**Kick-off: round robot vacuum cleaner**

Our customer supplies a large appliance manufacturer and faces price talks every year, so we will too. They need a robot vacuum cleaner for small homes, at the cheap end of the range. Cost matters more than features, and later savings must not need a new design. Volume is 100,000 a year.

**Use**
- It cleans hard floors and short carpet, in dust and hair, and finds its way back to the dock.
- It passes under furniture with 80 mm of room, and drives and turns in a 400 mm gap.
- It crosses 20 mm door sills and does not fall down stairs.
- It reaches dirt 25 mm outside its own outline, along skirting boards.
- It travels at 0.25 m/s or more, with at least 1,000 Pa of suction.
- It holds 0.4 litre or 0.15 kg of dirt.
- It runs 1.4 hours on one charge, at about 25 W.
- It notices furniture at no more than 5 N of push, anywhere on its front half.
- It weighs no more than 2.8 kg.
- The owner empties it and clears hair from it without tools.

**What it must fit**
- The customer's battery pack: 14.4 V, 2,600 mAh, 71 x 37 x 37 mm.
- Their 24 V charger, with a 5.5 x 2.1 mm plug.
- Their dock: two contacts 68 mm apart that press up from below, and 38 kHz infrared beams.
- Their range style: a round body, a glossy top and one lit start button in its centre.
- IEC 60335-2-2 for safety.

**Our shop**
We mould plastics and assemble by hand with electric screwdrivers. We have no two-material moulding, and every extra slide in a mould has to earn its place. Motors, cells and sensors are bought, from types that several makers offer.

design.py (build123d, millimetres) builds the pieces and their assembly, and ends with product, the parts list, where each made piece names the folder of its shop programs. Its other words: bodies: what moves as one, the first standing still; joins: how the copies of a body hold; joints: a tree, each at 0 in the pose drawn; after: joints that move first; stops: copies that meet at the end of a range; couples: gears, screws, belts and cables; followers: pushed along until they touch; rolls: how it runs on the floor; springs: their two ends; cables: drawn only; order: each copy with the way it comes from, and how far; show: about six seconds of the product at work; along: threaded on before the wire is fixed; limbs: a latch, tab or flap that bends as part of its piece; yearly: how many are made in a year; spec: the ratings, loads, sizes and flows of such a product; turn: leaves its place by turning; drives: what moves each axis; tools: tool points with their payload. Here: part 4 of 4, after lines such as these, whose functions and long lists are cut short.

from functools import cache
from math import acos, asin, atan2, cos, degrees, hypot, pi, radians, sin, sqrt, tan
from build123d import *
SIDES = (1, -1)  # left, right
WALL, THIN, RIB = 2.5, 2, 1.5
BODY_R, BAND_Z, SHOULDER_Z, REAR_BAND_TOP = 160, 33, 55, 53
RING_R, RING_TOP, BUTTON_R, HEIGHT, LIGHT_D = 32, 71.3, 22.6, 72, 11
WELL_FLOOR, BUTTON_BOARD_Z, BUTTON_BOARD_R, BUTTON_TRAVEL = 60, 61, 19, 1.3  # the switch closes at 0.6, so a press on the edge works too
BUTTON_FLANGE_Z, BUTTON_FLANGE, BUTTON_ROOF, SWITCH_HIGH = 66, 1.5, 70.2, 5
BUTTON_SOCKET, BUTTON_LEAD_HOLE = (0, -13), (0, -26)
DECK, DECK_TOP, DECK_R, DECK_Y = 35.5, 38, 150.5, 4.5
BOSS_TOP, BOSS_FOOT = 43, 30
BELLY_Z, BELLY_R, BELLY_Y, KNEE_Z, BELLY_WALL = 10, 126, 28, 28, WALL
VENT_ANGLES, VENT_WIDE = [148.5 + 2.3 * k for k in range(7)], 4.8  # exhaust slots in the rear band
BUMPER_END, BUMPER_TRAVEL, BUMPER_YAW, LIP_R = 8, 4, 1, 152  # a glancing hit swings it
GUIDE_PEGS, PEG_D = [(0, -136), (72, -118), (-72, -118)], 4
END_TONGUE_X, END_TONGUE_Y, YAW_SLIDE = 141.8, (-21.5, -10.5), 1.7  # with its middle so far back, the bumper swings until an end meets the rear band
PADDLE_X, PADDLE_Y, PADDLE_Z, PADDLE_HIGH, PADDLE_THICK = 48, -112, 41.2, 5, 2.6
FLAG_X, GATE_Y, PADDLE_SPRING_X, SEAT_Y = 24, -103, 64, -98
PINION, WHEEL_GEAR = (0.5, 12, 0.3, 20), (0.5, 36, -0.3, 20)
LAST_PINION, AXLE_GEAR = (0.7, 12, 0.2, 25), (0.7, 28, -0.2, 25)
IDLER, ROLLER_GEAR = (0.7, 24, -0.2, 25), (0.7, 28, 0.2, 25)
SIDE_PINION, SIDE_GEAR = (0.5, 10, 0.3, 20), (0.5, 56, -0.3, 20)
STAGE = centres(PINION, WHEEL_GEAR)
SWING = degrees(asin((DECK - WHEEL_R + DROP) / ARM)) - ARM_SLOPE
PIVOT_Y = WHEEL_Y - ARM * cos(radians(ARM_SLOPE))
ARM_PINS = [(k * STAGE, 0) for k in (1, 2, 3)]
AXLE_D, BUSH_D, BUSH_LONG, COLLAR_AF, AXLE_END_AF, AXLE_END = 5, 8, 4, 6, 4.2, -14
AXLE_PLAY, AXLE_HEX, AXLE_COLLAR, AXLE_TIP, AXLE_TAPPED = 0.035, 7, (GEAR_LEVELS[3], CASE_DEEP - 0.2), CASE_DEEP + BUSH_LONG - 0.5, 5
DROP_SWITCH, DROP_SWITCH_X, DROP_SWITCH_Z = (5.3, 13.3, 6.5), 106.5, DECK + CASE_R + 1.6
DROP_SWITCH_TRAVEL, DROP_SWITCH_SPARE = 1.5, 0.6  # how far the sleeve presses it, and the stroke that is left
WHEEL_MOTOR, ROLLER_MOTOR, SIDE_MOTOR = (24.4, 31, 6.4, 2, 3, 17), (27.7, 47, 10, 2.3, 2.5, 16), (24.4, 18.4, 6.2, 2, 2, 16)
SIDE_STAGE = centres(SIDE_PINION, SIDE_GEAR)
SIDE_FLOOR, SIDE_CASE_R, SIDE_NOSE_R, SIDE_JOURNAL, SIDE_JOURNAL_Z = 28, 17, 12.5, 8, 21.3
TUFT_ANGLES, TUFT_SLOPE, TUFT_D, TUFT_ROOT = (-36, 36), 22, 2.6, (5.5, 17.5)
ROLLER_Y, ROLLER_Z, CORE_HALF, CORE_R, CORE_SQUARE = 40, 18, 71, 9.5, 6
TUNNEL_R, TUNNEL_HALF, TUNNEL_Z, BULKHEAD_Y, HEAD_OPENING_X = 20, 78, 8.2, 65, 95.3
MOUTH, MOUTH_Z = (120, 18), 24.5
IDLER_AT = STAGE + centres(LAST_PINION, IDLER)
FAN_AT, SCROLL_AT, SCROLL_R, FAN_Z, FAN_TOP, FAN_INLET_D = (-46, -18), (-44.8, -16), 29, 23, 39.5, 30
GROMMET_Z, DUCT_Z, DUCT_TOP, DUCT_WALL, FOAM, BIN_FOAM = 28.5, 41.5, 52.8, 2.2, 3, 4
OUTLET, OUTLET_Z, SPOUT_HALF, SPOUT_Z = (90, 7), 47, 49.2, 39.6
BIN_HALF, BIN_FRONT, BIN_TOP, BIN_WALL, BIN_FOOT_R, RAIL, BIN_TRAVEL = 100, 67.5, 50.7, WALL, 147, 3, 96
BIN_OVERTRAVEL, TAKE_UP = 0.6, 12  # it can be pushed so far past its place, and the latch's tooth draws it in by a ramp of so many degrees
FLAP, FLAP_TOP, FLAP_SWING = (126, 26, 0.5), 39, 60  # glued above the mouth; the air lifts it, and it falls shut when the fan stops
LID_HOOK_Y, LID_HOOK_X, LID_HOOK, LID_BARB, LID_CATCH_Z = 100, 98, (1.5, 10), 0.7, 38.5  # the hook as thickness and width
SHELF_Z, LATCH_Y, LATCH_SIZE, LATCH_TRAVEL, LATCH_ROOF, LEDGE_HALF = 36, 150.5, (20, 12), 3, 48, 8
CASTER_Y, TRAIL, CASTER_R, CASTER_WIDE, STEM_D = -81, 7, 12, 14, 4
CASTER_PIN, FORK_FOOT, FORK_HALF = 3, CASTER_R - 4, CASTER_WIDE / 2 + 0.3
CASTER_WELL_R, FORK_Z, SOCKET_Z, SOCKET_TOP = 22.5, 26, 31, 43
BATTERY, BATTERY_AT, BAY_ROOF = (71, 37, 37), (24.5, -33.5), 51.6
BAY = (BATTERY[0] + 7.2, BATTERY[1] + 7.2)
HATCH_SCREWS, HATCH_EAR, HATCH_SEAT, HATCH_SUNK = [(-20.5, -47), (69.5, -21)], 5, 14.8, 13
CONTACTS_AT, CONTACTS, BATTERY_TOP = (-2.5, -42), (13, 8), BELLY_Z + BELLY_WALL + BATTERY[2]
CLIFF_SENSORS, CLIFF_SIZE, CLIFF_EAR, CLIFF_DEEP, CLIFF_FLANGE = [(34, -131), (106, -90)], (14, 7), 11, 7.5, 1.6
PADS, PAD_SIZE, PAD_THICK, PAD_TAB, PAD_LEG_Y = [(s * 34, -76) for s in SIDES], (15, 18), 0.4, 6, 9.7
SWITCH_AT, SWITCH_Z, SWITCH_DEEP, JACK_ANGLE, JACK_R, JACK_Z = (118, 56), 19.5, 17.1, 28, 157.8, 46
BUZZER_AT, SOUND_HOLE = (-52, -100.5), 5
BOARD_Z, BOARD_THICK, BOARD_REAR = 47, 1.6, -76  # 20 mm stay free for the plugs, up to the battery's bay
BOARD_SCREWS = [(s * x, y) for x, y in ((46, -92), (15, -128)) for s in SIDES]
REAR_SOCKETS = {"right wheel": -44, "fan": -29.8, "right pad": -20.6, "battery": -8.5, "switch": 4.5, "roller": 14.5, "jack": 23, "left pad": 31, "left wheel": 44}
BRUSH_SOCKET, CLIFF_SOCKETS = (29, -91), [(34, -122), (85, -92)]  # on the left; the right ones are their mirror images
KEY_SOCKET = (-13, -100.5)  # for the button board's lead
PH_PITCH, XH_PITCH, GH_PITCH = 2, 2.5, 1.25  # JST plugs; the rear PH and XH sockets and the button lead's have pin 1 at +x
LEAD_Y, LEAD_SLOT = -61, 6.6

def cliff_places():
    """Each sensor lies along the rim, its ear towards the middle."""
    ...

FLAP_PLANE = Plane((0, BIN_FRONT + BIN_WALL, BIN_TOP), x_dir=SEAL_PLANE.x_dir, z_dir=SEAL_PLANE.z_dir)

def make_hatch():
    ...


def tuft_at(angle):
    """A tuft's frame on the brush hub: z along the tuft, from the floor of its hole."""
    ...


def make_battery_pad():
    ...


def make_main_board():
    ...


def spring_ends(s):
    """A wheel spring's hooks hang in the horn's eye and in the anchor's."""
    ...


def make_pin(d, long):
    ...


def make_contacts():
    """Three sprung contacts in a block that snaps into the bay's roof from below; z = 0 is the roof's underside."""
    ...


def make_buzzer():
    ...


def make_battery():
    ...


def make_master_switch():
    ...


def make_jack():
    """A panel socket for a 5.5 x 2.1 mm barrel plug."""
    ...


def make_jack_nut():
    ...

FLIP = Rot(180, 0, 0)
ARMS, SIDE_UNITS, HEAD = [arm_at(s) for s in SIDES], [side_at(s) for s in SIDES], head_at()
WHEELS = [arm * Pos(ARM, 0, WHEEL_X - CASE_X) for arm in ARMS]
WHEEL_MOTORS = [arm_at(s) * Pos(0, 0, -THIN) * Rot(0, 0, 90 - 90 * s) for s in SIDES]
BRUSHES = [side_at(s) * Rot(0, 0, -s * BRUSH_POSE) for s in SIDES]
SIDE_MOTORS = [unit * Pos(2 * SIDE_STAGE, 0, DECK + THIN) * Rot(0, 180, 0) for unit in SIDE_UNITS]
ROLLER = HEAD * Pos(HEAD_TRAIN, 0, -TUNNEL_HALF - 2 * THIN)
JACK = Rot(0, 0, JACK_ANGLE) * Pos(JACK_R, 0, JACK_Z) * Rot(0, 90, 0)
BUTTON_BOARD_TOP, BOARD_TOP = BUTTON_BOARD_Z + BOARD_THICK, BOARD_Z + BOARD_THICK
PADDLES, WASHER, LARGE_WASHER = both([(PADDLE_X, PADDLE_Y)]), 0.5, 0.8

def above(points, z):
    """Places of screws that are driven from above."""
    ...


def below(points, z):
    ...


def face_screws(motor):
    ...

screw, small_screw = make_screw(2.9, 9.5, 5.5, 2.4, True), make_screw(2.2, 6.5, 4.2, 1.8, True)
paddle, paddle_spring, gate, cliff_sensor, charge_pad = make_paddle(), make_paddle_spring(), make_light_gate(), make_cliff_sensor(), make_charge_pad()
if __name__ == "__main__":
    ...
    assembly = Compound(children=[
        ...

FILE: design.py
        Pos(-10, CASTER_Y + TRAIL, CASTER_R) * Rot(0, 90, 0) * make_pin(CASTER_PIN, 20),  # Caster pin-1
        Pos(0, 0, BOARD_Z) * make_main_board(),  # Main board-1
        *[place * screw for place in above(BOARD_SCREWS, BOARD_TOP)],  # Board screw
        *[Pos(s * FLAG_X, GATE_Y, BOARD_Z) * gate for s in SIDES],  # Light gate
        Pos(*BUZZER_AT, BOARD_Z) * FLIP * make_buzzer(),  # Buzzer-1
        *[place * Pos(0, 0, DECK_TOP) * cliff_sensor for place in cliff_places()],  # Cliff sensor
        *[place * Pos(CLIFF_EAR, 0, DECK_TOP + CLIFF_FLANGE) * screw for place in cliff_places()],  # Cliff screw
        Pos(*BATTERY_AT, BATTERY_TOP - BATTERY[2] / 2) * make_battery(),  # Battery-1
        Pos(*CONTACTS_AT, BAY_ROOF) * make_contacts(),  # Battery contacts-1
        Pos(BATTERY_AT[0] + 12, BATTERY_AT[1], BAY_ROOF - FOAM) * make_battery_pad(),  # Battery pad-1
        Pos() * make_hatch(),  # Hatch-1
        *[place * screw for place in below(HATCH_SCREWS, HATCH_SUNK)],  # Hatch screw
        *[place * charge_pad for place in above(PADS, BELLY_Z)],  # Charge pad
        Pos(*SWITCH_AT, SWITCH_Z) * FLIP * make_master_switch(),  # Master switch-1
        JACK * make_jack(),  # Charging socket-1
        JACK * Pos(0, 0, -THIN - 4) * Rot(0, 0, 90) * make_jack_nut(),  # Socket nut-1
    ])


# ---- The product

UP, DOWN, AHEAD, BACK, LEFT, RIGHT = [0, 0, 1], [0, 0, -1], [0, -1, 0], [0, 1, 0], [1, 0, 0], [-1, 0, 0]
BLACK, GREY, WHITE, SMOKED = "#15171b plastic", "#9a9c9f plastic", "#ecebe4 plastic", "#23272e plastic"
ABS, BLEND, POM, NYLON = "ABS", "PC-ABS", "acetal (POM)", "PA6-GF30"
HANDS = {"left": (1, 1), "right": (2, -1)}  # copy number and side

MADE = {
    "Chassis": ("PC-ABS V0", BLACK), "Bottom cover": (BLEND, BLACK), "Hatch": ("PC-ABS V0", BLACK),
    "Top shell": (BLEND, "#272c37 plastic"), "Lid": ("PC", "#393e4b plastic"), "Ring": (ABS, "#0d0f14 plastic"),
    "Button": (ABS, "chrome"), "Light pipe": ("PC", "#2fd3e0 plastic"),
    "Bumper": ("PC", BLACK),  # a black grade that lets infrared through
    "Bumper strip": ("TPU", "#555a69 plastic"), "Retaining strip": (BLEND, BLACK),
    "Paddle": (POM, BLACK),  # coloured with carbon black, so that its flag stops infrared
    "Gearcase": (NYLON, BLACK), "Left gearcase cover": (NYLON, BLACK), "Right gearcase cover": (NYLON, BLACK),
    "First gear": (POM, WHITE), "Last gear": (POM, WHITE), "Axle gear": (POM, WHITE),
    "Axle": ("cold-heading steel C10C", "zinc steel"), "Hub": (POM, BLACK), "Tyre": ("TPE", "#3a3b3e plastic"),
    "Left wheel housing": (NYLON, BLACK), "Right wheel housing": (NYLON, BLACK),
    "Side case": (NYLON, BLACK), "Side cover": (NYLON, BLACK), "Side gear": (POM, WHITE), "Brush gear": (POM, WHITE), "Brush hub": ("PP", "#2f9fb0 plastic"),
    "Roller housing": (BLEND, BLACK), "Head case": (NYLON, BLACK), "Head cover": (NYLON, BLACK), "Idler": (POM, WHITE), "Roller gear": (POM, WHITE),
    "Roller core": (ABS, "#2f9fb0 plastic"), "Roller shaft": ("stainless steel 304", "stainless steel"), "Blade": ("TPE", GREY),
    "Drive cap": (POM, GREY), "Idle cap": (POM, GREY), "Bearing cap": (POM, GREY),
    "Felt washer": ("felt", "grey felt"), "Guard": (BLEND, "#4a4f5a plastic"), "Floor lip": ("rubber EPDM", "black rubber"),
    "Duct": (BLEND, GREY), "Duct cover": (BLEND, GREY),
    "Fan seal": ("foam", "black foam"), "Inlet seal": ("foam", "black foam"), "Outlet seal": ("foam", "black foam"), "Battery pad": ("foam", "black foam"),
    "Bin": ("PC", SMOKED), "Bin lid": ("PC", SMOKED), "Inlet flap": ("rubber EPDM", "black rubber"), "Latch": (POM, "#4a4f5a plastic"),
    "Caster fork": (POM, BLACK), "Caster roller": ("PA6", GREY), "Caster stem": ("bolt steel 23MnB4", "zinc steel"),
    "Charge pad": ("brass C260", "nickel"), "Main board": ("FR4", "green"), "Button board": ("FR4", "green"),
    "Wheel spring": ("spring steel", "steel"), "Paddle spring": ("stainless steel 304", "stainless steel"),
    "Button spring": ("stainless steel 304", "stainless steel"), "Latch spring": ("stainless steel 304", "stainless steel"),
}
STANDARD = {
    "TAPPING 2.9x9.5": ["Cover screw", "Shell screw", "Housing screw", "Side case screw", "Head screw",
                        "Head case screw", "Duct screw", "Board screw", "Cliff screw", "Hatch screw"],
    "TAPPING 2.2x6.5": ["Ring screw", "Button board screw", "Bumper screw", "Paddle screw", "Gearcase screw",
                        "Side cover screw", "Head cover screw", "Fan screw", "Latch screw"],
    # The machine screws carry a patch of locking compound
    "ISO7045 M3x4": ["Wheel motor screw"], "ISO7045 M2.5x4": ["Roller motor screw"], "ISO7045 M2x4": ["Side motor screw"], "ISO7045 M2.5x6": ["Axle screw"],
    "ISO7089 M2.5": ["Paddle washer", "Latch washer"], "DIN6799 3.2": ["Caster clip"],
    "ISO2338 2x18": ["Wheel gear pin"], "ISO2338 2x12": ["Head gear pin"], "ISO2338 2x10": ["Side gear pin"], "ISO2338 3x20": ["Caster pin"],
    "BEARING 684": ["Bearing inner ring", "Bearing outer ring"], "SWITCH rocker": ["Master switch"], "JACK 5.5x2.1": ["Charging socket"], "ISO4035 M8x1": ["Socket nut"],
}


def bought(name, material, finish, grams, **more):
    return {"bought": name, "material": material, "finish": finish, "grams": grams, **more}


def motor_unit(name, label, sizes, pitch, can_grams, rotor_grams):
    threads = [{"male": False, "d": sizes[4], "pitch": pitch, "from": [x, y, 0], "to": [x, y, -2.8]} for x, y in face_screws(sizes)]
    return {f"{name} motor": bought(label, "steel", "zinc steel", can_grams, threads=threads), f"{name} rotor": bought(label, "steel", "steel", rotor_grams)}


def copies(piece, *numbers):
    return [f"{piece}-{n}" for n in numbers]


def share(piece, n, each):
    """The copies of a piece that belong to the left (1) or the right (2) unit."""
    return copies(piece, *range((n - 1) * each + 1, n * each + 1))


def every(piece, count):
    return share(piece, 1, count)


def spot(place, *point):
    return list((place * Pos(*point)).position)


def hinge(name, on_body, at, axis, **more):
    return {"name": name, "type": "hinge", "on": on_body, "moves": name, "at": at, "axis": axis, **more}


def slide(name, on_body, at, axis, travel, start=0, **more):
    return {"name": name, "type": "slide", "on": on_body, "moves": name, "at": at, "axis": axis, "range": [start, travel], **more}


def train(*stages):
    """Couples along a gear train, from the work back to the motor; a stage is a joint, its copy, and the gears that mesh before and after it."""
    return [{"follows": b[0], "drive": a[0], "ratio": -a[3][1] / b[2][1], "between": [b[1], a[1]]} for a, b in zip(stages, stages[1:])]


def put(what, way, travel, **more):
    return {"put": [what] if isinstance(what, str) else what, "from": list(way), "travel": travel, **more}


def group(name, first, *steps):
    return {"group": name, "steps": [{"put": [first] if isinstance(first, str) else first}, *steps]}


def arm_steps(hand, n, s):
    out, inward, cover = [s, 0, 0], [-s, 0, 0], f"{hand.capitalize()} gearcase cover-1"
    return [
        group(f"{hand} cover", cover, put(f"Bush-{n + 2}", inward, 10)),
        group(f"{hand} wheel", f"Hub-{n}", put(f"Tyre-{n}", out, 20)),
        group(f"{hand} arm", f"Gearcase-{n}", put(f"Bush-{n}", inward, 10), put([f"Wheel motor-{n}", f"Wheel rotor-{n}"], inward, 30),
              put(share("Wheel motor screw", n, 2), out, 25), put(f"Wheel pinion-{n}", out, 20), put(share("Wheel gear pin", n, 3), out, 20),
              *[put(name, out, 20) for name in (f"First gear-{n}", f"First gear-{n + 2}", f"Last gear-{n}")], put(f"Axle-{n}", out, 35), put(f"Axle gear-{n}", out, 15),
              put(f"@{hand} cover", out, 15), put(share("Gearcase screw", n, 4), out, 15), put(f"@{hand} wheel", inward, 20), put(f"Axle screw-{n}", inward, 15)),
        put(f"@{hand} arm", UP, 60),
        put(f"{hand.capitalize()} wheel housing-1", UP, 30), put(share("Housing screw", n, 4), DOWN, 40),
        put(f"Wheel spring-{n}", UP, 20), put([f"Drop switch-{n}", f"Drop plunger-{n}"], UP, 10),
    ]


def side_steps(hand, n):
    return [
        group(f"{hand} side motor", f"Side cover-{n}", put([f"Side motor-{n}", f"Side rotor-{n}"], UP, 15),
              put(share("Side motor screw", n, 2), DOWN, 15), put(f"Side pinion-{n}", DOWN, 10)),
        group(f"{hand} side unit", f"Side case-{n}", put(f"Side gear pin-{n}", UP, 15), put(f"Brush gear-{n}", UP, 25), put(f"Side gear-{n}", UP, 15),
              put(f"@{hand} side motor", UP, 15), put(share("Side cover screw", n, 2), UP, 30)),
        put(f"@{hand} side unit", DOWN, 60), put(share("Side case screw", n, 2), DOWN, 45),
    ]


def brush_steps(hand, n):
    tufts = [put(name, Plane(BRUSHES[n - 1] * tuft_at(angle)).z_dir, 12) for name, angle in zip(share("Tuft", n, 2), TUFT_ANGLES)]
    return [group(f"{hand} brush", f"Brush hub-{n}", *tufts), put(f"@{hand} brush", DOWN, 25)]


def ribbon(d, colours, *way, first="frame", pitch=None, twist=None):
    """Cores of one diameter that lie side by side, through points that each have a heading; pitch is the step along x from one core's pin to the next one's."""
    colours, bodies, sides = colours.split(), [first] + ["frame"] * len(way), [Vector(UP).cross(Vector(*heading)) for _, heading in way]
    for k, side in enumerate(sides):  # where it runs upright, it keeps the lie that it had
        sides[k] = side.normalized() if side.length else sides[k - 1] if k else Vector(LEFT)
    if twist:  # at this point of its way it stands on edge, and beyond it lies the other way up
        sides[twist:] = [Vector(UP), *[-side for side in sides[twist + 1:]]]
    if pitch:  # it lies in the order of its plug's pins, and spreads to them
        lie = -1 if sides[-1].X * pitch < 0 else 1
        sides = [side * lie for side in sides[:-1]] + [Vector(pitch / d, 0, 0)]
    cores = []
    for n, colour in enumerate(colours):
        aside = d * (n - (len(colours) - 1) / 2)
        through = [[body, list(Vector(*point) + side * aside), list(heading)] for body, side, (point, heading) in zip(bodies, sides, way)]
        cores.append({"d": d, "finish": f"{colour} plastic", "through": through})
    return cores


def plug(name, aside=0):
    """A lead's end in a socket at the main board's rear edge."""
    return (REAR_SOCKETS[name] + aside, BOARD_REAR - 3, PLUG_Z), AHEAD


def over_bay(name):
    """The last stretch of a lead that crosses the battery bay's roof."""
    return ((REAR_SOCKETS[name], BATTERY_AT[1] - BAY[1] / 2 + 1, ROOF_Z), AHEAD), plug(name)


def side_leads(hand, n, s):
    inward, outward, (front, side) = (-s, 0, 0), (s, 0, 0), CLIFF_SOCKETS
    wheel, terminals, drop = f"{hand} wheel", SIDE_MOTORS[n - 1] * Pos(-11, 0, -SIDE_MOTOR[1] - 0.6), -1.5 * PH_PITCH
    pad = f"{hand} pad"
    riser = REAR_SOCKETS[pad] + s * 3.5
    eyes = [(s * x, y, DECK_TOP + CLIFF_FLANGE + 3) for x, y in CLIFF_SENSORS]
    return [
        *ribbon(1, SIX_WAY, (spot(WHEEL_MOTORS[n - 1], 0, 9.3, -WHEEL_MOTOR[1] - 6.5), inward), ((s * 69, -49, 48.5), AHEAD), ((s * 58, LEAD_Y, PLUG_Z), inward),
                plug(wheel, PH_PITCH / 2), first=f"{hand} arm", pitch=-PH_PITCH),
        *ribbon(1, "white black", ((s * DROP_SWITCH_X, PIVOT_Y - DROP_SWITCH[1] / 2, DROP_SWITCH_Z + 4.3), AHEAD), ((s * 100, -47, 55), inward),
                ((s * 76, -54, 54), (-s, -0.6, 0)), ((REAR_SOCKETS[wheel] + drop + s * 4, LEAD_Y - 5, 53.5), (-s, -1.5, 0)), plug(wheel, drop), pitch=3 * PH_PITCH),
        *ribbon(1.2, "red" if s > 0 else "black", ((s * PAD_LEAD[0], *PAD_LEAD[1:]), UP), ((riser, LEAD_Y, DECK), UP),  # its loop lets the bottom cover be lowered
                ((riser - s * 6, LEAD_Y, LOOP_Z), inward), ((riser - s * 21, LEAD_Y, LOOP_Z), inward), ((riser - s * 25, LEAD_Y - 4, LOOP_Z), AHEAD),
                ((riser - s * 21, LEAD_Y - 8, LOOP_Z), outward), ((REAR_SOCKETS[pad] - s * 8, LEAD_Y - 8, LOOP_Z + 3), (s, 0, 0.5)), plug(pad, s)),
        *ribbon(1, TWO_WAY, (terminals.position, -Plane(terminals).x_dir), ((s * (BRUSH_SOCKET[0] + 5), BRUSH_SOCKET[1], terminals.position.Z), inward),
                ((s * BRUSH_SOCKET[0], BRUSH_SOCKET[1], BOARD_TOP + 3.6), DOWN), pitch=s * GH_PITCH),
        *ribbon(0.9, FOUR_WAY, ((s * front[0], front[1] + 0.8, BOARD_TOP + 2), AHEAD), (eyes[0], DOWN)),
        *ribbon(0.9, FOUR_WAY, ((s * side[0], side[1] - 0.8, BOARD_TOP + 2), BACK), ((s * (side[0] + 6), side[1] + 4.5, BOARD_TOP + 2), outward),
                ((s * 99, -88.5, BOARD_TOP + 2), outward), (eyes[1], DOWN)),
    ]


FLAP_ROOT, LID_HOOK_BEND = MOUTH_Z + MOUTH[1] / 2 - FLAP_TOP + FLAP[1] / 2, 4
TWO_WAY, FOUR_WAY, SIX_WAY = "red black", "red black yellow white", "red white blue black yellow green"
PLUG_Z, ROOF_Z, LOOP_Z = BOARD_TOP + 2.4, BAY_ROOF + THIN + 1.1, BOSS_TOP
PAD_LEAD = (PADS[0][0], PADS[0][1] + PAD_LEG_Y - 1.5, BELLY_Z + BELLY_WALL + PAD_THICK)
bodies, joints, couples, stops, springs, followers, drives, joins = {"frame": ["Chassis-1"]}, [], [], [], [], [], [], []
for hand, (n, s) in HANDS.items():
    arm, unit, cover = ARMS[n - 1], SIDE_UNITS[n - 1], f"{hand.capitalize()} gearcase cover-1"
    bodies |= {
        f"{hand} arm": [f"Gearcase-{n}", cover, f"Wheel motor-{n}", *copies("Bush", n, n + 2), *share("Gearcase screw", n, 4),
                        *share("Wheel motor screw", n, 2), *share("Wheel gear pin", n, 3)],
        f"{hand} wheel": [f"{piece}-{n}" for piece in ("Tyre", "Hub", "Axle", "Axle gear", "Axle screw")],
        f"{hand} gear 1": [f"First gear-{n}"], f"{hand} gear 2": [f"First gear-{n + 2}"], f"{hand} gear 3": [f"Last gear-{n}"],
        f"{hand} wheel rotor": [f"Wheel rotor-{n}", f"Wheel pinion-{n}"],
        f"{hand} brush": [f"Brush gear-{n}", f"Brush hub-{n}", *share("Tuft", n, 2)],
        f"{hand} brush gear": [f"Side gear-{n}"], f"{hand} brush rotor": [f"Side rotor-{n}", f"Side pinion-{n}"],
        f"{hand} paddle": [f"Paddle-{n}"], f"{hand} drop plunger": [f"Drop plunger-{n}"],
    }
    joints += [
        hinge(f"{hand} arm", "frame", spot(arm, 0, 0), RIGHT, range=[0, SWING], lifted=True),
        hinge(f"{hand} wheel", f"{hand} arm", spot(WHEELS[n - 1], 0, 0), LEFT),
        *[hinge(f"{hand} gear {k}", f"{hand} arm", spot(arm, *pin), LEFT) for k, pin in enumerate(ARM_PINS, 1)],
        hinge(f"{hand} wheel rotor", f"{hand} arm", spot(arm, 0, 0), LEFT),
        *[hinge(f"{hand} {name}", "frame", spot(unit, k * SIDE_STAGE, 0, SIDE_FLOOR), [0, 0, -s]) for k, name in enumerate(("brush", "brush gear", "brush rotor"))],
        hinge(f"{hand} paddle", "frame", [*PADDLES[n - 1], PADDLE_Z], [0, 0, s], range=[0, 14]),
        slide(f"{hand} drop plunger", "frame", [s * DROP_SWITCH_X, PIVOT_Y, DROP_SWITCH_Z], DOWN, DROP_SWITCH_TRAVEL, start=-DROP_SWITCH_SPARE),
    ]
    couples += train((f"{hand} wheel", f"Axle gear-{n}", None, AXLE_GEAR), (f"{hand} gear 3", f"Last gear-{n}", LAST_PINION, WHEEL_GEAR),
                     (f"{hand} gear 2", f"First gear-{n + 2}", PINION, WHEEL_GEAR),
                     (f"{hand} gear 1", f"First gear-{n}", PINION, WHEEL_GEAR), (f"{hand} wheel rotor", f"Wheel pinion-{n}", PINION, None))
    couples += train((f"{hand} brush", f"Brush gear-{n}", None, SIDE_GEAR), (f"{hand} brush gear", f"Side gear-{n}", SIDE_PINION, SIDE_GEAR),
                     (f"{hand} brush rotor", f"Side pinion-{n}", SIDE_PINION, None))
    stops += [{"joint": f"{hand} arm", "at": 0, "between": [cover, f"{hand.capitalize()} wheel housing-1"]}, {"joint": f"{hand} arm", "at": SWING, "between": [cover, "Chassis-1"]}]
    springs += [
        {"copy": f"Wheel spring-{n}", "from": [f"{hand} arm", list(spring_ends(s)[0])], "to": ["frame", list(spring_ends(s)[1])]},
        {"copy": f"Paddle spring-{n}", "from": ["frame", [s * PADDLE_SPRING_X, SEAT_Y, PADDLE_Z]],
         "to": [f"{hand} paddle", [s * PADDLE_SPRING_X, PADDLE_Y + PADDLE_THICK / 2, PADDLE_Z]]},
    ]
    followers += [
        {"joint": f"{hand} paddle", "between": [f"Paddle-{n}", "Bumper-1"], "toward": -1},
        {"joint": f"{hand} drop plunger", "between": [f"Drop plunger-{n}", f"Gearcase-{n}"], "toward": 1},
    ]
    drives += [
        {"joint": f"{hand} wheel", "by": [f"Wheel motor-{n}", f"Wheel rotor-{n}"], "rated": 0.15, "peak": 0.5, "speed": 636},
        {"joint": f"{hand} brush", "by": [f"Side motor-{n}", f"Side rotor-{n}"], "rated": 0.02, "peak": 0.06, "speed": 900},
    ]
    # The axle's collar and the hub also shut the bushes in; a tuft is held in its hole by a wire staple
    joins += [[a, b, "press"] for a, b in (
        (f"Bush-{n}", f"Gearcase-{n}"), (f"Bush-{n + 2}", cover), (f"Wheel pinion-{n}", f"Wheel rotor-{n}"), (f"Tyre-{n}", f"Hub-{n}"),
        (f"Side pinion-{n}", f"Side rotor-{n}"), *[(name, f"Brush hub-{n}") for name in share("Tuft", n, 2)])]
    joins += [[f"Brush hub-{n}", f"Brush gear-{n}", "snap"], [f"Light gate-{n}", "Main board-1", "solder"], [f"Charge pad-{n}", "Bottom cover-1", "stake"]]  # the pad's tabs are folded over

product = {
    "name": "Round robot vacuum cleaner",
    "yearly": 100000,
    "pieces": {
        **{name: {"folder": name.lower().replace(" ", "_"), "material": material, "finish": finish} for name, (material, finish) in MADE.items()},
        **{name: {"bought": standard} for standard, names in STANDARD.items() for name in names},
        **motor_unit("Wheel", "DC motor 370, 12 V 3 W 6700 rpm, knurled shaft, with Hall encoder", WHEEL_MOTOR, 0.5, 42, 18),
        **motor_unit("Roller", "DC motor 395, 12 V 7 W 8400 rpm, knurled shaft", ROLLER_MOTOR, 0.45, 72, 33),
        **motor_unit("Side", "DC motor 320, 12 V 0.8 W 4700 rpm, knurled shaft", SIDE_MOTOR, 0.4, 21, 9),
        "Fan": bought("brushless blower motor with fan and driver, 14.4 V 15 W 17000 rpm, 1200 Pa", "PC", GREY, 105),
        "Impeller": bought("brushless blower motor with fan and driver, 14.4 V 15 W 17000 rpm, 1200 Pa", "PC", BLACK, 35),
        "Wheel pinion": bought("acetal pinion m0.5, 12 teeth, for a 2 mm shaft", POM, WHITE, 0.1),
        "Roller pinion": bought("acetal pinion m0.5, 12 teeth, for a 2.3 mm shaft", POM, WHITE, 0.1),
        "Side pinion": bought("acetal pinion m0.5, 10 teeth, for a 2 mm shaft", POM, WHITE, 0.1),
        "Drive bearing inner ring": bought("sealed ball bearing 6701-2RS, 12 x 18 x 4", "steel", "steel", 1.4),
        "Drive bearing outer ring": bought("sealed ball bearing 6701-2RS, 12 x 18 x 4", "steel", "steel", 1.7),
        "Bush": bought("sintered bronze bush 5 x 8 x 4", "bronze", "bronze", 0.8),
        "Tuft": bought("nylon bristle tuft 2.6 x 68", "PA6", BLACK, 0.3),
        "Bristle strip": bought("nylon strip brush with T-foot, 14.5 x 142", "PA6", BLACK, 3),
        "Grommet": bought("rubber grommet 4.7 x 9.2 x 7", "rubber", "black rubber", 0.3),
        "Fan washer": bought("large washer DIN 9021, 2.7 x 8 x 0.8", "steel", "zinc steel", 0.3),
        "Caster bush": bought("flanged sintered bronze bush 4 x 8 x 12", "bronze", "bronze", 3.8),
        "Filter": bought("pleated filter cassette with mesh and foam edge, 96 x 40 x 8", "PP", WHITE, 12),
        "Filter edge": bought("pleated filter cassette with mesh and foam edge, 96 x 40 x 8", "foam", "black foam", 0.3),
        "Battery contacts": bought("snap-in battery connector with three sprung contacts, 30 V 8 A", "PBT-GF30", BLACK, 1.2),
        "Buzzer": bought("magnetic buzzer 9 x 5.5, 3 V", "PBT-GF30", BLACK, 0.7),
        "Battery": bought("lithium-ion battery pack 14.4 V 2600 mAh, 4 x 18650, with protection, thermistor and contact pads", "PVC", "#2458a8 plastic", 205),
        "Cliff sensor": bought("infrared reflective sensor module 3.3 V", "PC", SMOKED, 2.5),
        "Light gate": bought("slotted photo-interrupter 3.3 V", "PC", BLACK, 0.3),
        "Drop switch": bought("sealed long-stroke microswitch with leads, 13.3 x 5.3 x 6.5, trips at 0.8 of 2.1, 30 V 0.1 A", "PBT-GF30", BLACK, 0.7),
        "Drop plunger": bought("sealed long-stroke microswitch with leads, 13.3 x 5.3 x 6.5, trips at 0.8 of 2.1, 30 V 0.1 A", "PBT-GF30", WHITE, 0.02),
        "Tact switch": bought("tactile switch 6 x 6 x 5, closes at 0.6 of 1.3, 12 V 50 mA", "PBT-GF30", BLACK, 0.2),
        "Tact plunger": bought("tactile switch 6 x 6 x 5, closes at 0.6 of 1.3, 12 V 50 mA", "PBT-GF30", GREY, 0.03),
    },
    "bodies": bodies | {
        "roller": ["Roller core-1", "Roller gear-1", "Drive cap-1", "Idle cap-1", "Roller shaft-1", "Bearing inner ring-1", "Drive bearing inner ring-1",
                   *every("Blade", 2), *every("Bristle strip", 2), *every("Felt washer", 2)],
        "roller idler": ["Idler-1"], "roller gear": ["Last gear-3"], "roller rotor": ["Roller rotor-1", "Roller pinion-1"],
        "fan": ["Impeller-1"],
        "caster": ["Caster fork-1", "Caster stem-1", "Caster clip-1", "Caster pin-1"], "caster roller": ["Caster roller-1"],
        "bumper": ["Bumper-1", "Bumper strip-1", "Retaining strip-1", *every("Bumper screw", 6)],
        "button": ["Button-1", "Light pipe-1"], "tact plunger": ["Tact plunger-1"],
        "bin": ["Bin-1", "Inlet flap-1", "Latch spring-1"], "bin lid": ["Bin lid-1", "Filter-1", "Filter edge-1"], "latch": ["Latch-1", "Latch washer-1", "Latch screw-1"],
    },
    "joins": joins + [
        # The lid lies on double-sided tape, and the foam pieces are self-adhesive
        ["Lid-1", "Top shell-1", "glue"], ["Fan seal-1", "Duct-1", "glue"], ["Outlet seal-1", "Duct-1", "glue"],
        ["Inlet seal-1", "Roller housing-1", "glue"], ["Battery pad-1", "Chassis-1", "glue"],
        ["Light pipe-1", "Button-1", "glue"], ["Bumper strip-1", "Bumper-1", "glue"], ["Floor lip-1", "Guard-1", "glue"], ["Inlet flap-1", "Bin-1", "glue"],
        ["Duct cover-1", "Duct-1", "weld"],  # by ultrasound; the ridge that melts away is not drawn
        ["Tact switch-1", "Button board-1", "solder"], ["Buzzer-1", "Main board-1", "solder"],
        # The roller's caps and bearing are also shut in between the drive socket and the guard's rib, and the caster's stem between its head and its clip
        *[[name, "Roller core-1", "press"] for name in ("Drive cap-1", "Idle cap-1")], ["Bearing outer ring-1", "Bearing cap-1", "press"],
        *[["Roller shaft-1", name, "press"] for name in ("Idle cap-1", "Drive cap-1", "Bearing inner ring-1")],
        ["Caster stem-1", "Caster fork-1", "press"], ["Caster pin-1", "Caster fork-1", "snap"], ["Caster bush-1", "Chassis-1", "press"],
        ["Drive bearing outer ring-1", "Head case-1", "press"], ["Roller gear-1", "Drive bearing inner ring-1", "press"],
        ["Roller pinion-1", "Roller rotor-1", "press"], ["Filter edge-1", "Bin lid-1", "press"],
        ["Guard-1", "Roller housing-1", "snap"], ["Battery contacts-1", "Chassis-1", "snap"],
        ["Master switch-1", "Bottom cover-1", "snap"],  # by its own sprung wings, which are not drawn
    ],
    "joints": joints + [
        hinge("roller", "frame", spot(ROLLER, 0, 0), LEFT),  # it sweeps backward, up the guard's ramp
        hinge("roller idler", "frame", spot(HEAD, IDLER_AT, 0), LEFT), hinge("roller gear", "frame", spot(HEAD, STAGE, 0), LEFT),
        hinge("roller rotor", "frame", spot(HEAD, 0, 0), LEFT),
        hinge("fan", "frame", [*FAN_AT, FAN_Z], UP),
        hinge("caster", "frame", [0, CASTER_Y, SOCKET_Z], UP), hinge("caster roller", "caster", [0, CASTER_Y + TRAIL, CASTER_R], LEFT),
        {"name": "bumper", "type": "turn-slide", "on": "frame", "moves": "bumper", "at": [0, GUIDE_PEGS[1][1], PADDLE_Z], "axis": BACK, "about": UP,
         "range": {"slide": [0, BUMPER_TRAVEL], "turn": [-BUMPER_YAW, BUMPER_YAW]}, "after": {"bumper.slide": YAW_SLIDE}},
        slide("button", "frame", [0, 0, HEIGHT], DOWN, BUTTON_TRAVEL), slide("tact plunger", "frame", [0, 0, BUTTON_BOARD_TOP], DOWN, BUTTON_TRAVEL),
        slide("bin", "frame", [0, BIN_FRONT, BIN_TOP], BACK, BIN_TRAVEL, start=-BIN_OVERTRAVEL, comes_out=True, after={"latch": LATCH_TRAVEL}, holds_by=["Latch-1", "Top shell-1"]),
        slide("latch", "bin", [0, LATCH_Y, LATCH_ROOF], DOWN, LATCH_TRAVEL),
        slide("bin lid", "bin", [0, LATCH_Y, BIN_TOP], UP, 20, comes_out=True, holds_by=["Bin lid-1", "Bin-1"],
              after={"latch": LATCH_TRAVEL, "bin": BIN_TRAVEL, **{f"{hand} lid hook": LID_HOOK_BEND for hand in HANDS}}),
    ],
    "limbs": [
        {"name": "inlet flap", "of": "Inlet flap-1", "box": [[-FLAP[0], -FLAP[1], -1], [FLAP[0], FLAP_ROOT, 1]], "axis": LEFT, "range": [0, FLAP_SWING],
         "at": spot(FLAP_PLANE.location, 0, MOUTH_Z + MOUTH[1] / 2 - BIN_TOP, FLAP[2] / 2)},
        *[{"name": f"{hand} lid hook", "of": "Bin lid-1", "at": [s * (LID_HOOK_X + LID_HOOK[0] / 2), LID_HOOK_Y, BIN_TOP], "axis": [0, -s, 0], "range": [0, LID_HOOK_BEND],
           "box": [[s * LID_HOOK_X - 2, LID_HOOK_Y - LID_HOOK[1] / 2 - 1, BELLY_Z], [s * LID_HOOK_X + 2, LID_HOOK_Y + LID_HOOK[1] / 2 + 1, BIN_TOP - 0.1]]} for hand, (_, s) in HANDS.items()],
    ],
    "couples": couples + train(("roller", "Roller gear-1", None, ROLLER_GEAR), ("roller idler", "Idler-1", IDLER, IDLER),
                            ("roller gear", "Last gear-3", LAST_PINION, WHEEL_GEAR), ("roller rotor", "Roller pinion-1", PINION, None)),
    "followers": followers + [{"joint": "tact plunger", "between": ["Tact plunger-1", "Light pipe-1"], "toward": -1}],
    "stops": stops + [
        *[{"joint": "bumper.slide", "at": at, "between": ["Retaining strip-1", "Chassis-1"]} for at in (0, BUMPER_TRAVEL)],
        {"joint": "button", "at": 0, "between": ["Button-1", "Ring-1"]}, {"joint": "button", "at": BUTTON_TRAVEL, "between": ["Button-1", "Top shell-1"]},
        {"joint": "bin", "at": -BIN_OVERTRAVEL, "between": ["Bin-1", "Chassis-1"]},
        {"joint": "latch", "at": 0, "between": ["Latch washer-1", "Bin-1"]}, {"joint": "latch", "at": LATCH_TRAVEL, "between": ["Latch-1", "Bin-1"]},
    ],
    "springs": springs + [
        {"copy": "Button spring-1", "from": ["frame", [0, 0, BUTTON_BOARD_TOP]], "to": ["button", [0, 0, BUTTON_ROOF]]},
        {"copy": "Latch spring-1", "from": ["bin", [0, LATCH_Y, SHELF_Z]], "to": ["latch", [0, LATCH_Y, LATCH_ROOF]]},
    ],
    "drives": drives + [
        {"joint": "roller", "by": ["Roller motor-1", "Roller rotor-1"], "rated": 0.04, "peak": 0.15, "speed": 7200},
        {"joint": "fan", "by": ["Fan-1", "Impeller-1"], "rated": 0.006, "peak": 0.01, "speed": 102000},
    ],
    # Rails, all on the main board:
    #   battery 14.4 V (12 to 16.8), 1.8 A at work and 5.8 A with every motor stalled, through 8 A contacts and plugs, a 6.3 A fuse and the master switch, which cuts every drive
    #   3.3 V, 0.3 A from a step-down converter, fed through diodes by the battery or the charge input: controller, gyroscope, buzzer, encoders, sensors and button board
    #   charging 24 V from the socket or the two pads, a lead and plug each; behind a diode of its own, an LT3652HV holds 0.77 A and 16.7 V by itself, watches the thermistor and wakes a flat pack
    # Drivers and inputs, with the lead that reaches each, its colours counted from pin 1; the brushed motors are pulsed down to their 12 V:
    #   wheel motors: a DRV8871 H-bridge each, limited to 0.7 A or 0.5 N m, which also brakes; six-way ribbon, with the Hall encoder's two channels
    #   drop switches: an input each, two cores on the wheel's plug, white on pin 7 and black with the encoder's on pin 4; when both open, the controller stops all motors
    #   roller motor: a DRV8870 H-bridge, limited to 2.5 A, with a shunt; two-way ribbon on a 3 A plug
    #   side brush motors: an AO3400A each, 0.4 A stalled, with a shunt by which the controller finds a jam and stops that brush; two-way ribbons,
    #     the right one crossed, with black on pin 1, so that the two brushes turn opposite ways
    #   fan: its own driver on the battery rail, 1 A, with speed command and speed signal; four-way ribbon
    #   cliff sensors: an analogue input each; button board: start and pause key, and the light; four-way ribbons
    #   battery: three sprung contacts and a three-way ribbon, with its thermistor
    #   soldered to the board: light gates, buzzer, five obstacle sensors on analogue inputs, four 38 kHz receivers for the dock
    "cables": [
        *[cable for hand, (n, s) in HANDS.items() for cable in side_leads(hand, n, s)],
        *ribbon(1.8, "black white red", ((CONTACTS_AT[0], CONTACTS_AT[1] - CONTACTS[1] / 2, ROOF_Z), AHEAD), ((-4.5, -57, ROOF_Z), (-0.25, -1, 0)), plug("battery")),
        *ribbon(1.8, "red red", ((*SWITCH_AT, SWITCH_Z + SWITCH_DEEP), UP), ((110, 55, 44.5), RIGHT), ((70, 52, 45.5), (-1, -0.2, 0)),
                ((33, 31, 50), (-0.8, -1, 0.1)), ((8, -10, ROOF_Z), AHEAD), ((8, -56, ROOF_Z), AHEAD), plug("switch")),
        *ribbon(1.2, TWO_WAY, (spot(JACK, 0, 0, -13), -Plane(JACK).z_dir), ((100, 55, 48), (-1, -0.3, 0)),
                ((38, 29, 52), (-0.7, -1, 0.1)), ((REAR_SOCKETS["jack"], 0, ROOF_Z), AHEAD), *over_bay("jack"), pitch=-PH_PITCH),
        *ribbon(1.3, TWO_WAY, (spot(HEAD, -11, 0, -THIN - ROLLER_MOTOR[1] - 0.6), RIGHT), ((21, -3, 50.5), (-1, 0, 0.5)),
                ((REAR_SOCKETS["roller"], -11, ROOF_Z), AHEAD), *over_bay("roller"), pitch=-XH_PITCH),
        *ribbon(1.2, FOUR_WAY, ((FAN_AT[0] + 7, FAN_AT[1] - 13.2, FAN_Z - 4), (0.5, -1, 0)),
                ((REAR_SOCKETS["fan"], -51, FAN_Z - 3), AHEAD), ((REAR_SOCKETS["fan"], LEAD_Y, 29), UP),
                ((REAR_SOCKETS["fan"], LEAD_Y, PLUG_Z - 10), UP), plug("fan"), pitch=-PH_PITCH),
        *ribbon(0.9, FOUR_WAY, ((0, BUTTON_SOCKET[1] - 2.5, BUTTON_BOARD_TOP + 1.8), AHEAD), ((0, -21, BUTTON_BOARD_TOP + 0.8), AHEAD), ((*BUTTON_LEAD_HOLE, WELL_FLOOR), DOWN),
                ((-3, -31.5, ROOF_Z + 0.5), (-0.7, -1, 0)), ((-22, -36, ROOF_Z + 0.5), RIGHT), ((-42, -36, ROOF_Z + 1.5), RIGHT),
                ((-49, -43, ROOF_Z + 1.5), AHEAD), ((-42, -50, ROOF_Z + 1.5), LEFT), ((-30, -50, ROOF_Z + 0.5), LEFT),  # a loop, so that the top shell can be lifted and unplugged
                ((REAR_SOCKETS["right pad"], -59, ROOF_Z), AHEAD), ((REAR_SOCKETS["right pad"], -83, ROOF_Z), AHEAD), ((KEY_SOCKET[0], KEY_SOCKET[1] - 0.8, BOARD_TOP + 2), AHEAD),
                pitch=-GH_PITCH, twist=8),
    ],
    "tools": [{"on": "Bin-1", "at": [0, 110, MOUTH_Z], "payload_kg": 0.15}],
    "rolls": {"along": AHEAD, "wheels": [["left wheel", "Tyre-1"], ["right wheel", "Tyre-2"], ["caster roller", "Caster roller-1"]]},
    "order": [  # each gear train is greased before its cover goes on
        {"put": ["Chassis-1"]},
        *[step for hand, (n, s) in HANDS.items() for step in arm_steps(hand, n, s) + side_steps(hand, n)],
        group("fan", ["Fan-1", "Impeller-1"], put(every("Grommet", 3), DOWN, 20)),
        put("@fan", DOWN, 40), put(every("Fan washer", 3), DOWN, 25), put(every("Fan screw", 3), DOWN, 30),
        group("roller gearbox", "Head case-1", put(["Roller motor-1", "Roller rotor-1"], RIGHT, 15),
              put(every("Roller motor screw", 2), LEFT, 20), put("Roller pinion-1", LEFT, 15), put(["Drive bearing inner ring-1", "Drive bearing outer ring-1"], LEFT, 15),
              put(every("Head gear pin", 2), LEFT, 15), put("Last gear-3", LEFT, 15), put("Roller gear-1", LEFT, 20),
              put("Idler-1", LEFT, 15), put("Head cover-1", LEFT, 10), put(every("Head cover screw", 3), LEFT, 15)),
        group("head", "Roller housing-1", put("@roller gearbox", LEFT, 60), put(every("Head case screw", 2), LEFT, 20), put("Inlet seal-1", BACK, 10)),
        put("@head", DOWN, 60), put(every("Head screw", 4), DOWN, 20),
        group("caster roller", "Caster roller-1", put("Caster pin-1", LEFT, 25)),
        group("caster", "Caster fork-1", put("Caster stem-1", DOWN, 40), put("@caster roller", DOWN, 25)),
        put("Caster bush-1", DOWN, 35), put("@caster", DOWN, 45), put("Caster clip-1", RIGHT, 8),
        put(every("Cliff sensor", 4), UP, 30), put(every("Cliff screw", 4), UP, 30),
        put(every("Paddle", 2), UP, 25), put(every("Paddle washer", 2), UP, 20), put(every("Paddle screw", 2), UP, 25), put(every("Paddle spring", 2), UP, 20),
        group("charging socket", "Charging socket-1", put("Socket nut-1", -Plane(JACK).z_dir, 15)), put("@charging socket", UP, 20),

        group("duct", "Duct-1", put("Duct cover-1", UP, 10), put("Fan seal-1", DOWN, 10), put("Outlet seal-1", BACK, 10)),
        put("@duct", UP, 25), put(every("Duct screw", 3), UP, 25),
        put("Battery contacts-1", DOWN, 55), put("Battery pad-1", DOWN, 55),
        group("main board", "Main board-1", put([*every("Light gate", 2), "Buzzer-1"], DOWN, 10)),
        put("@main board", UP, 20), put(every("Board screw", 4), UP, 20),
        group("bumper", "Bumper-1", put("Bumper strip-1", AHEAD, 20)),
        put("@bumper", AHEAD, 170), put("Retaining strip-1", DOWN, 40), put(every("Bumper screw", 6), DOWN, 20),
        group("bottom", "Bottom cover-1", put(every("Charge pad", 2), DOWN, 10), put("Master switch-1", DOWN, 30)),
        put("@bottom", DOWN, 45), put(every("Cover screw", 4), DOWN, 40),
        group("bin lid", "Bin lid-1", put(["Filter-1", "Filter edge-1"], DOWN, 15)),
        group("bin", "Bin-1", {"put": ["Inlet flap-1"], "path": [[0, 10, 0], [0, 0, 40]]}, put("Latch spring-1", UP, 20), put("Latch-1", UP, 25), put("Latch washer-1", DOWN, 30), put("Latch screw-1", DOWN, 35), put("@bin lid", UP, 25)),
        put("@bin", BACK, BIN_TRAVEL + 5),
        group("button board", "Button board-1", put(["Tact switch-1", "Tact plunger-1"], UP, 10)),
        group("button", "Button-1", put("Light pipe-1", DOWN, 10)),
        group("top", "Top shell-1", put("@button board", UP, 15), put(every("Button board screw", 2), UP, 15), put("Button spring-1", UP, 15), put("@button", UP, 15),
              put("Ring-1", UP, 15), put(every("Ring screw", 3), DOWN, 30), put("Lid-1", UP, 15)),
        put("@top", UP, 30), put(every("Shell screw", 6), DOWN, 45),
        put("Battery-1", DOWN, 55), put("Hatch-1", DOWN, 15), put(every("Hatch screw", 2), DOWN, 20),
        group("bearing cap", "Bearing cap-1", put(["Bearing inner ring-1", "Bearing outer ring-1"], LEFT, 10)),
        group("roller", "Roller core-1", put(every("Blade", 2) + every("Bristle strip", 2), LEFT, 150),
              put("Drive cap-1", LEFT, 15), put("Idle cap-1", RIGHT, 15), put("Roller shaft-1", RIGHT, 170),
              put("Felt washer-1", LEFT, 15), put("Felt washer-2", RIGHT, 15), put("@bearing cap", RIGHT, 10)),
        {"put": ["@roller"], "path": [[-5.5, 0, 0], [0, 0, -45]]},
        group("guard", "Guard-1", put("Floor lip-1", DOWN, 10)), put("@guard", DOWN, 25),
        *[step for hand, (n, s) in HANDS.items() for step in brush_steps(hand, n)],
    ],
    "show": [
        {"move": {"button": BUTTON_TRAVEL}, "seconds": 0.3},
        {"move": {"button": 0}, "light": True, "seconds": 0.3},
        {"move": {"roll": 400, "left brush": 1080, "right brush": 1080, "roller": 3600, "fan": 7200}, "seconds": 2.4, "steady": True},
        {"move": {"bumper.slide": BUMPER_TRAVEL}, "seconds": 0.3},
        {"move": {"roll": 200, "bumper.slide": 0, "caster": 180, "left brush": 1800, "right brush": 1800, "roller": 5400, "fan": 10800}, "seconds": 1.4, "steady": True},
        {"move": {"latch": LATCH_TRAVEL}, "seconds": 0.3},
        {"move": {"bin": 80}, "seconds": 1},
    ],
    "spec": {
        "size": [2 * BODY_R, 2 * BODY_R, HEIGHT], "volts": 14.4, "watts": 25, "run_hours": 1.4,
        "grams": 2500,
        "flows": [{"of": "air", "in": [0, ROLLER_Y - 14, TUNNEL_Z + 2], "out": spot(Rot(0, 0, VENT_ANGLES[3]), BODY_R - 1, 0, OUTLET_Z), "bore": 3,
                   "open": {"inlet flap": FLAP_SWING}}],
    },
}
product["pieces"]["Charge pad"]["set"] = True
product["pieces"]["Bristle strip"]["flexible"] = True
product["pieces"]["Axle"]["threads"] = [{"male": False, "d": 2.5, "pitch": 0.45, "from": [0, 0, AXLE_END], "to": [0, 0, AXLE_END + AXLE_TAPPED]}]
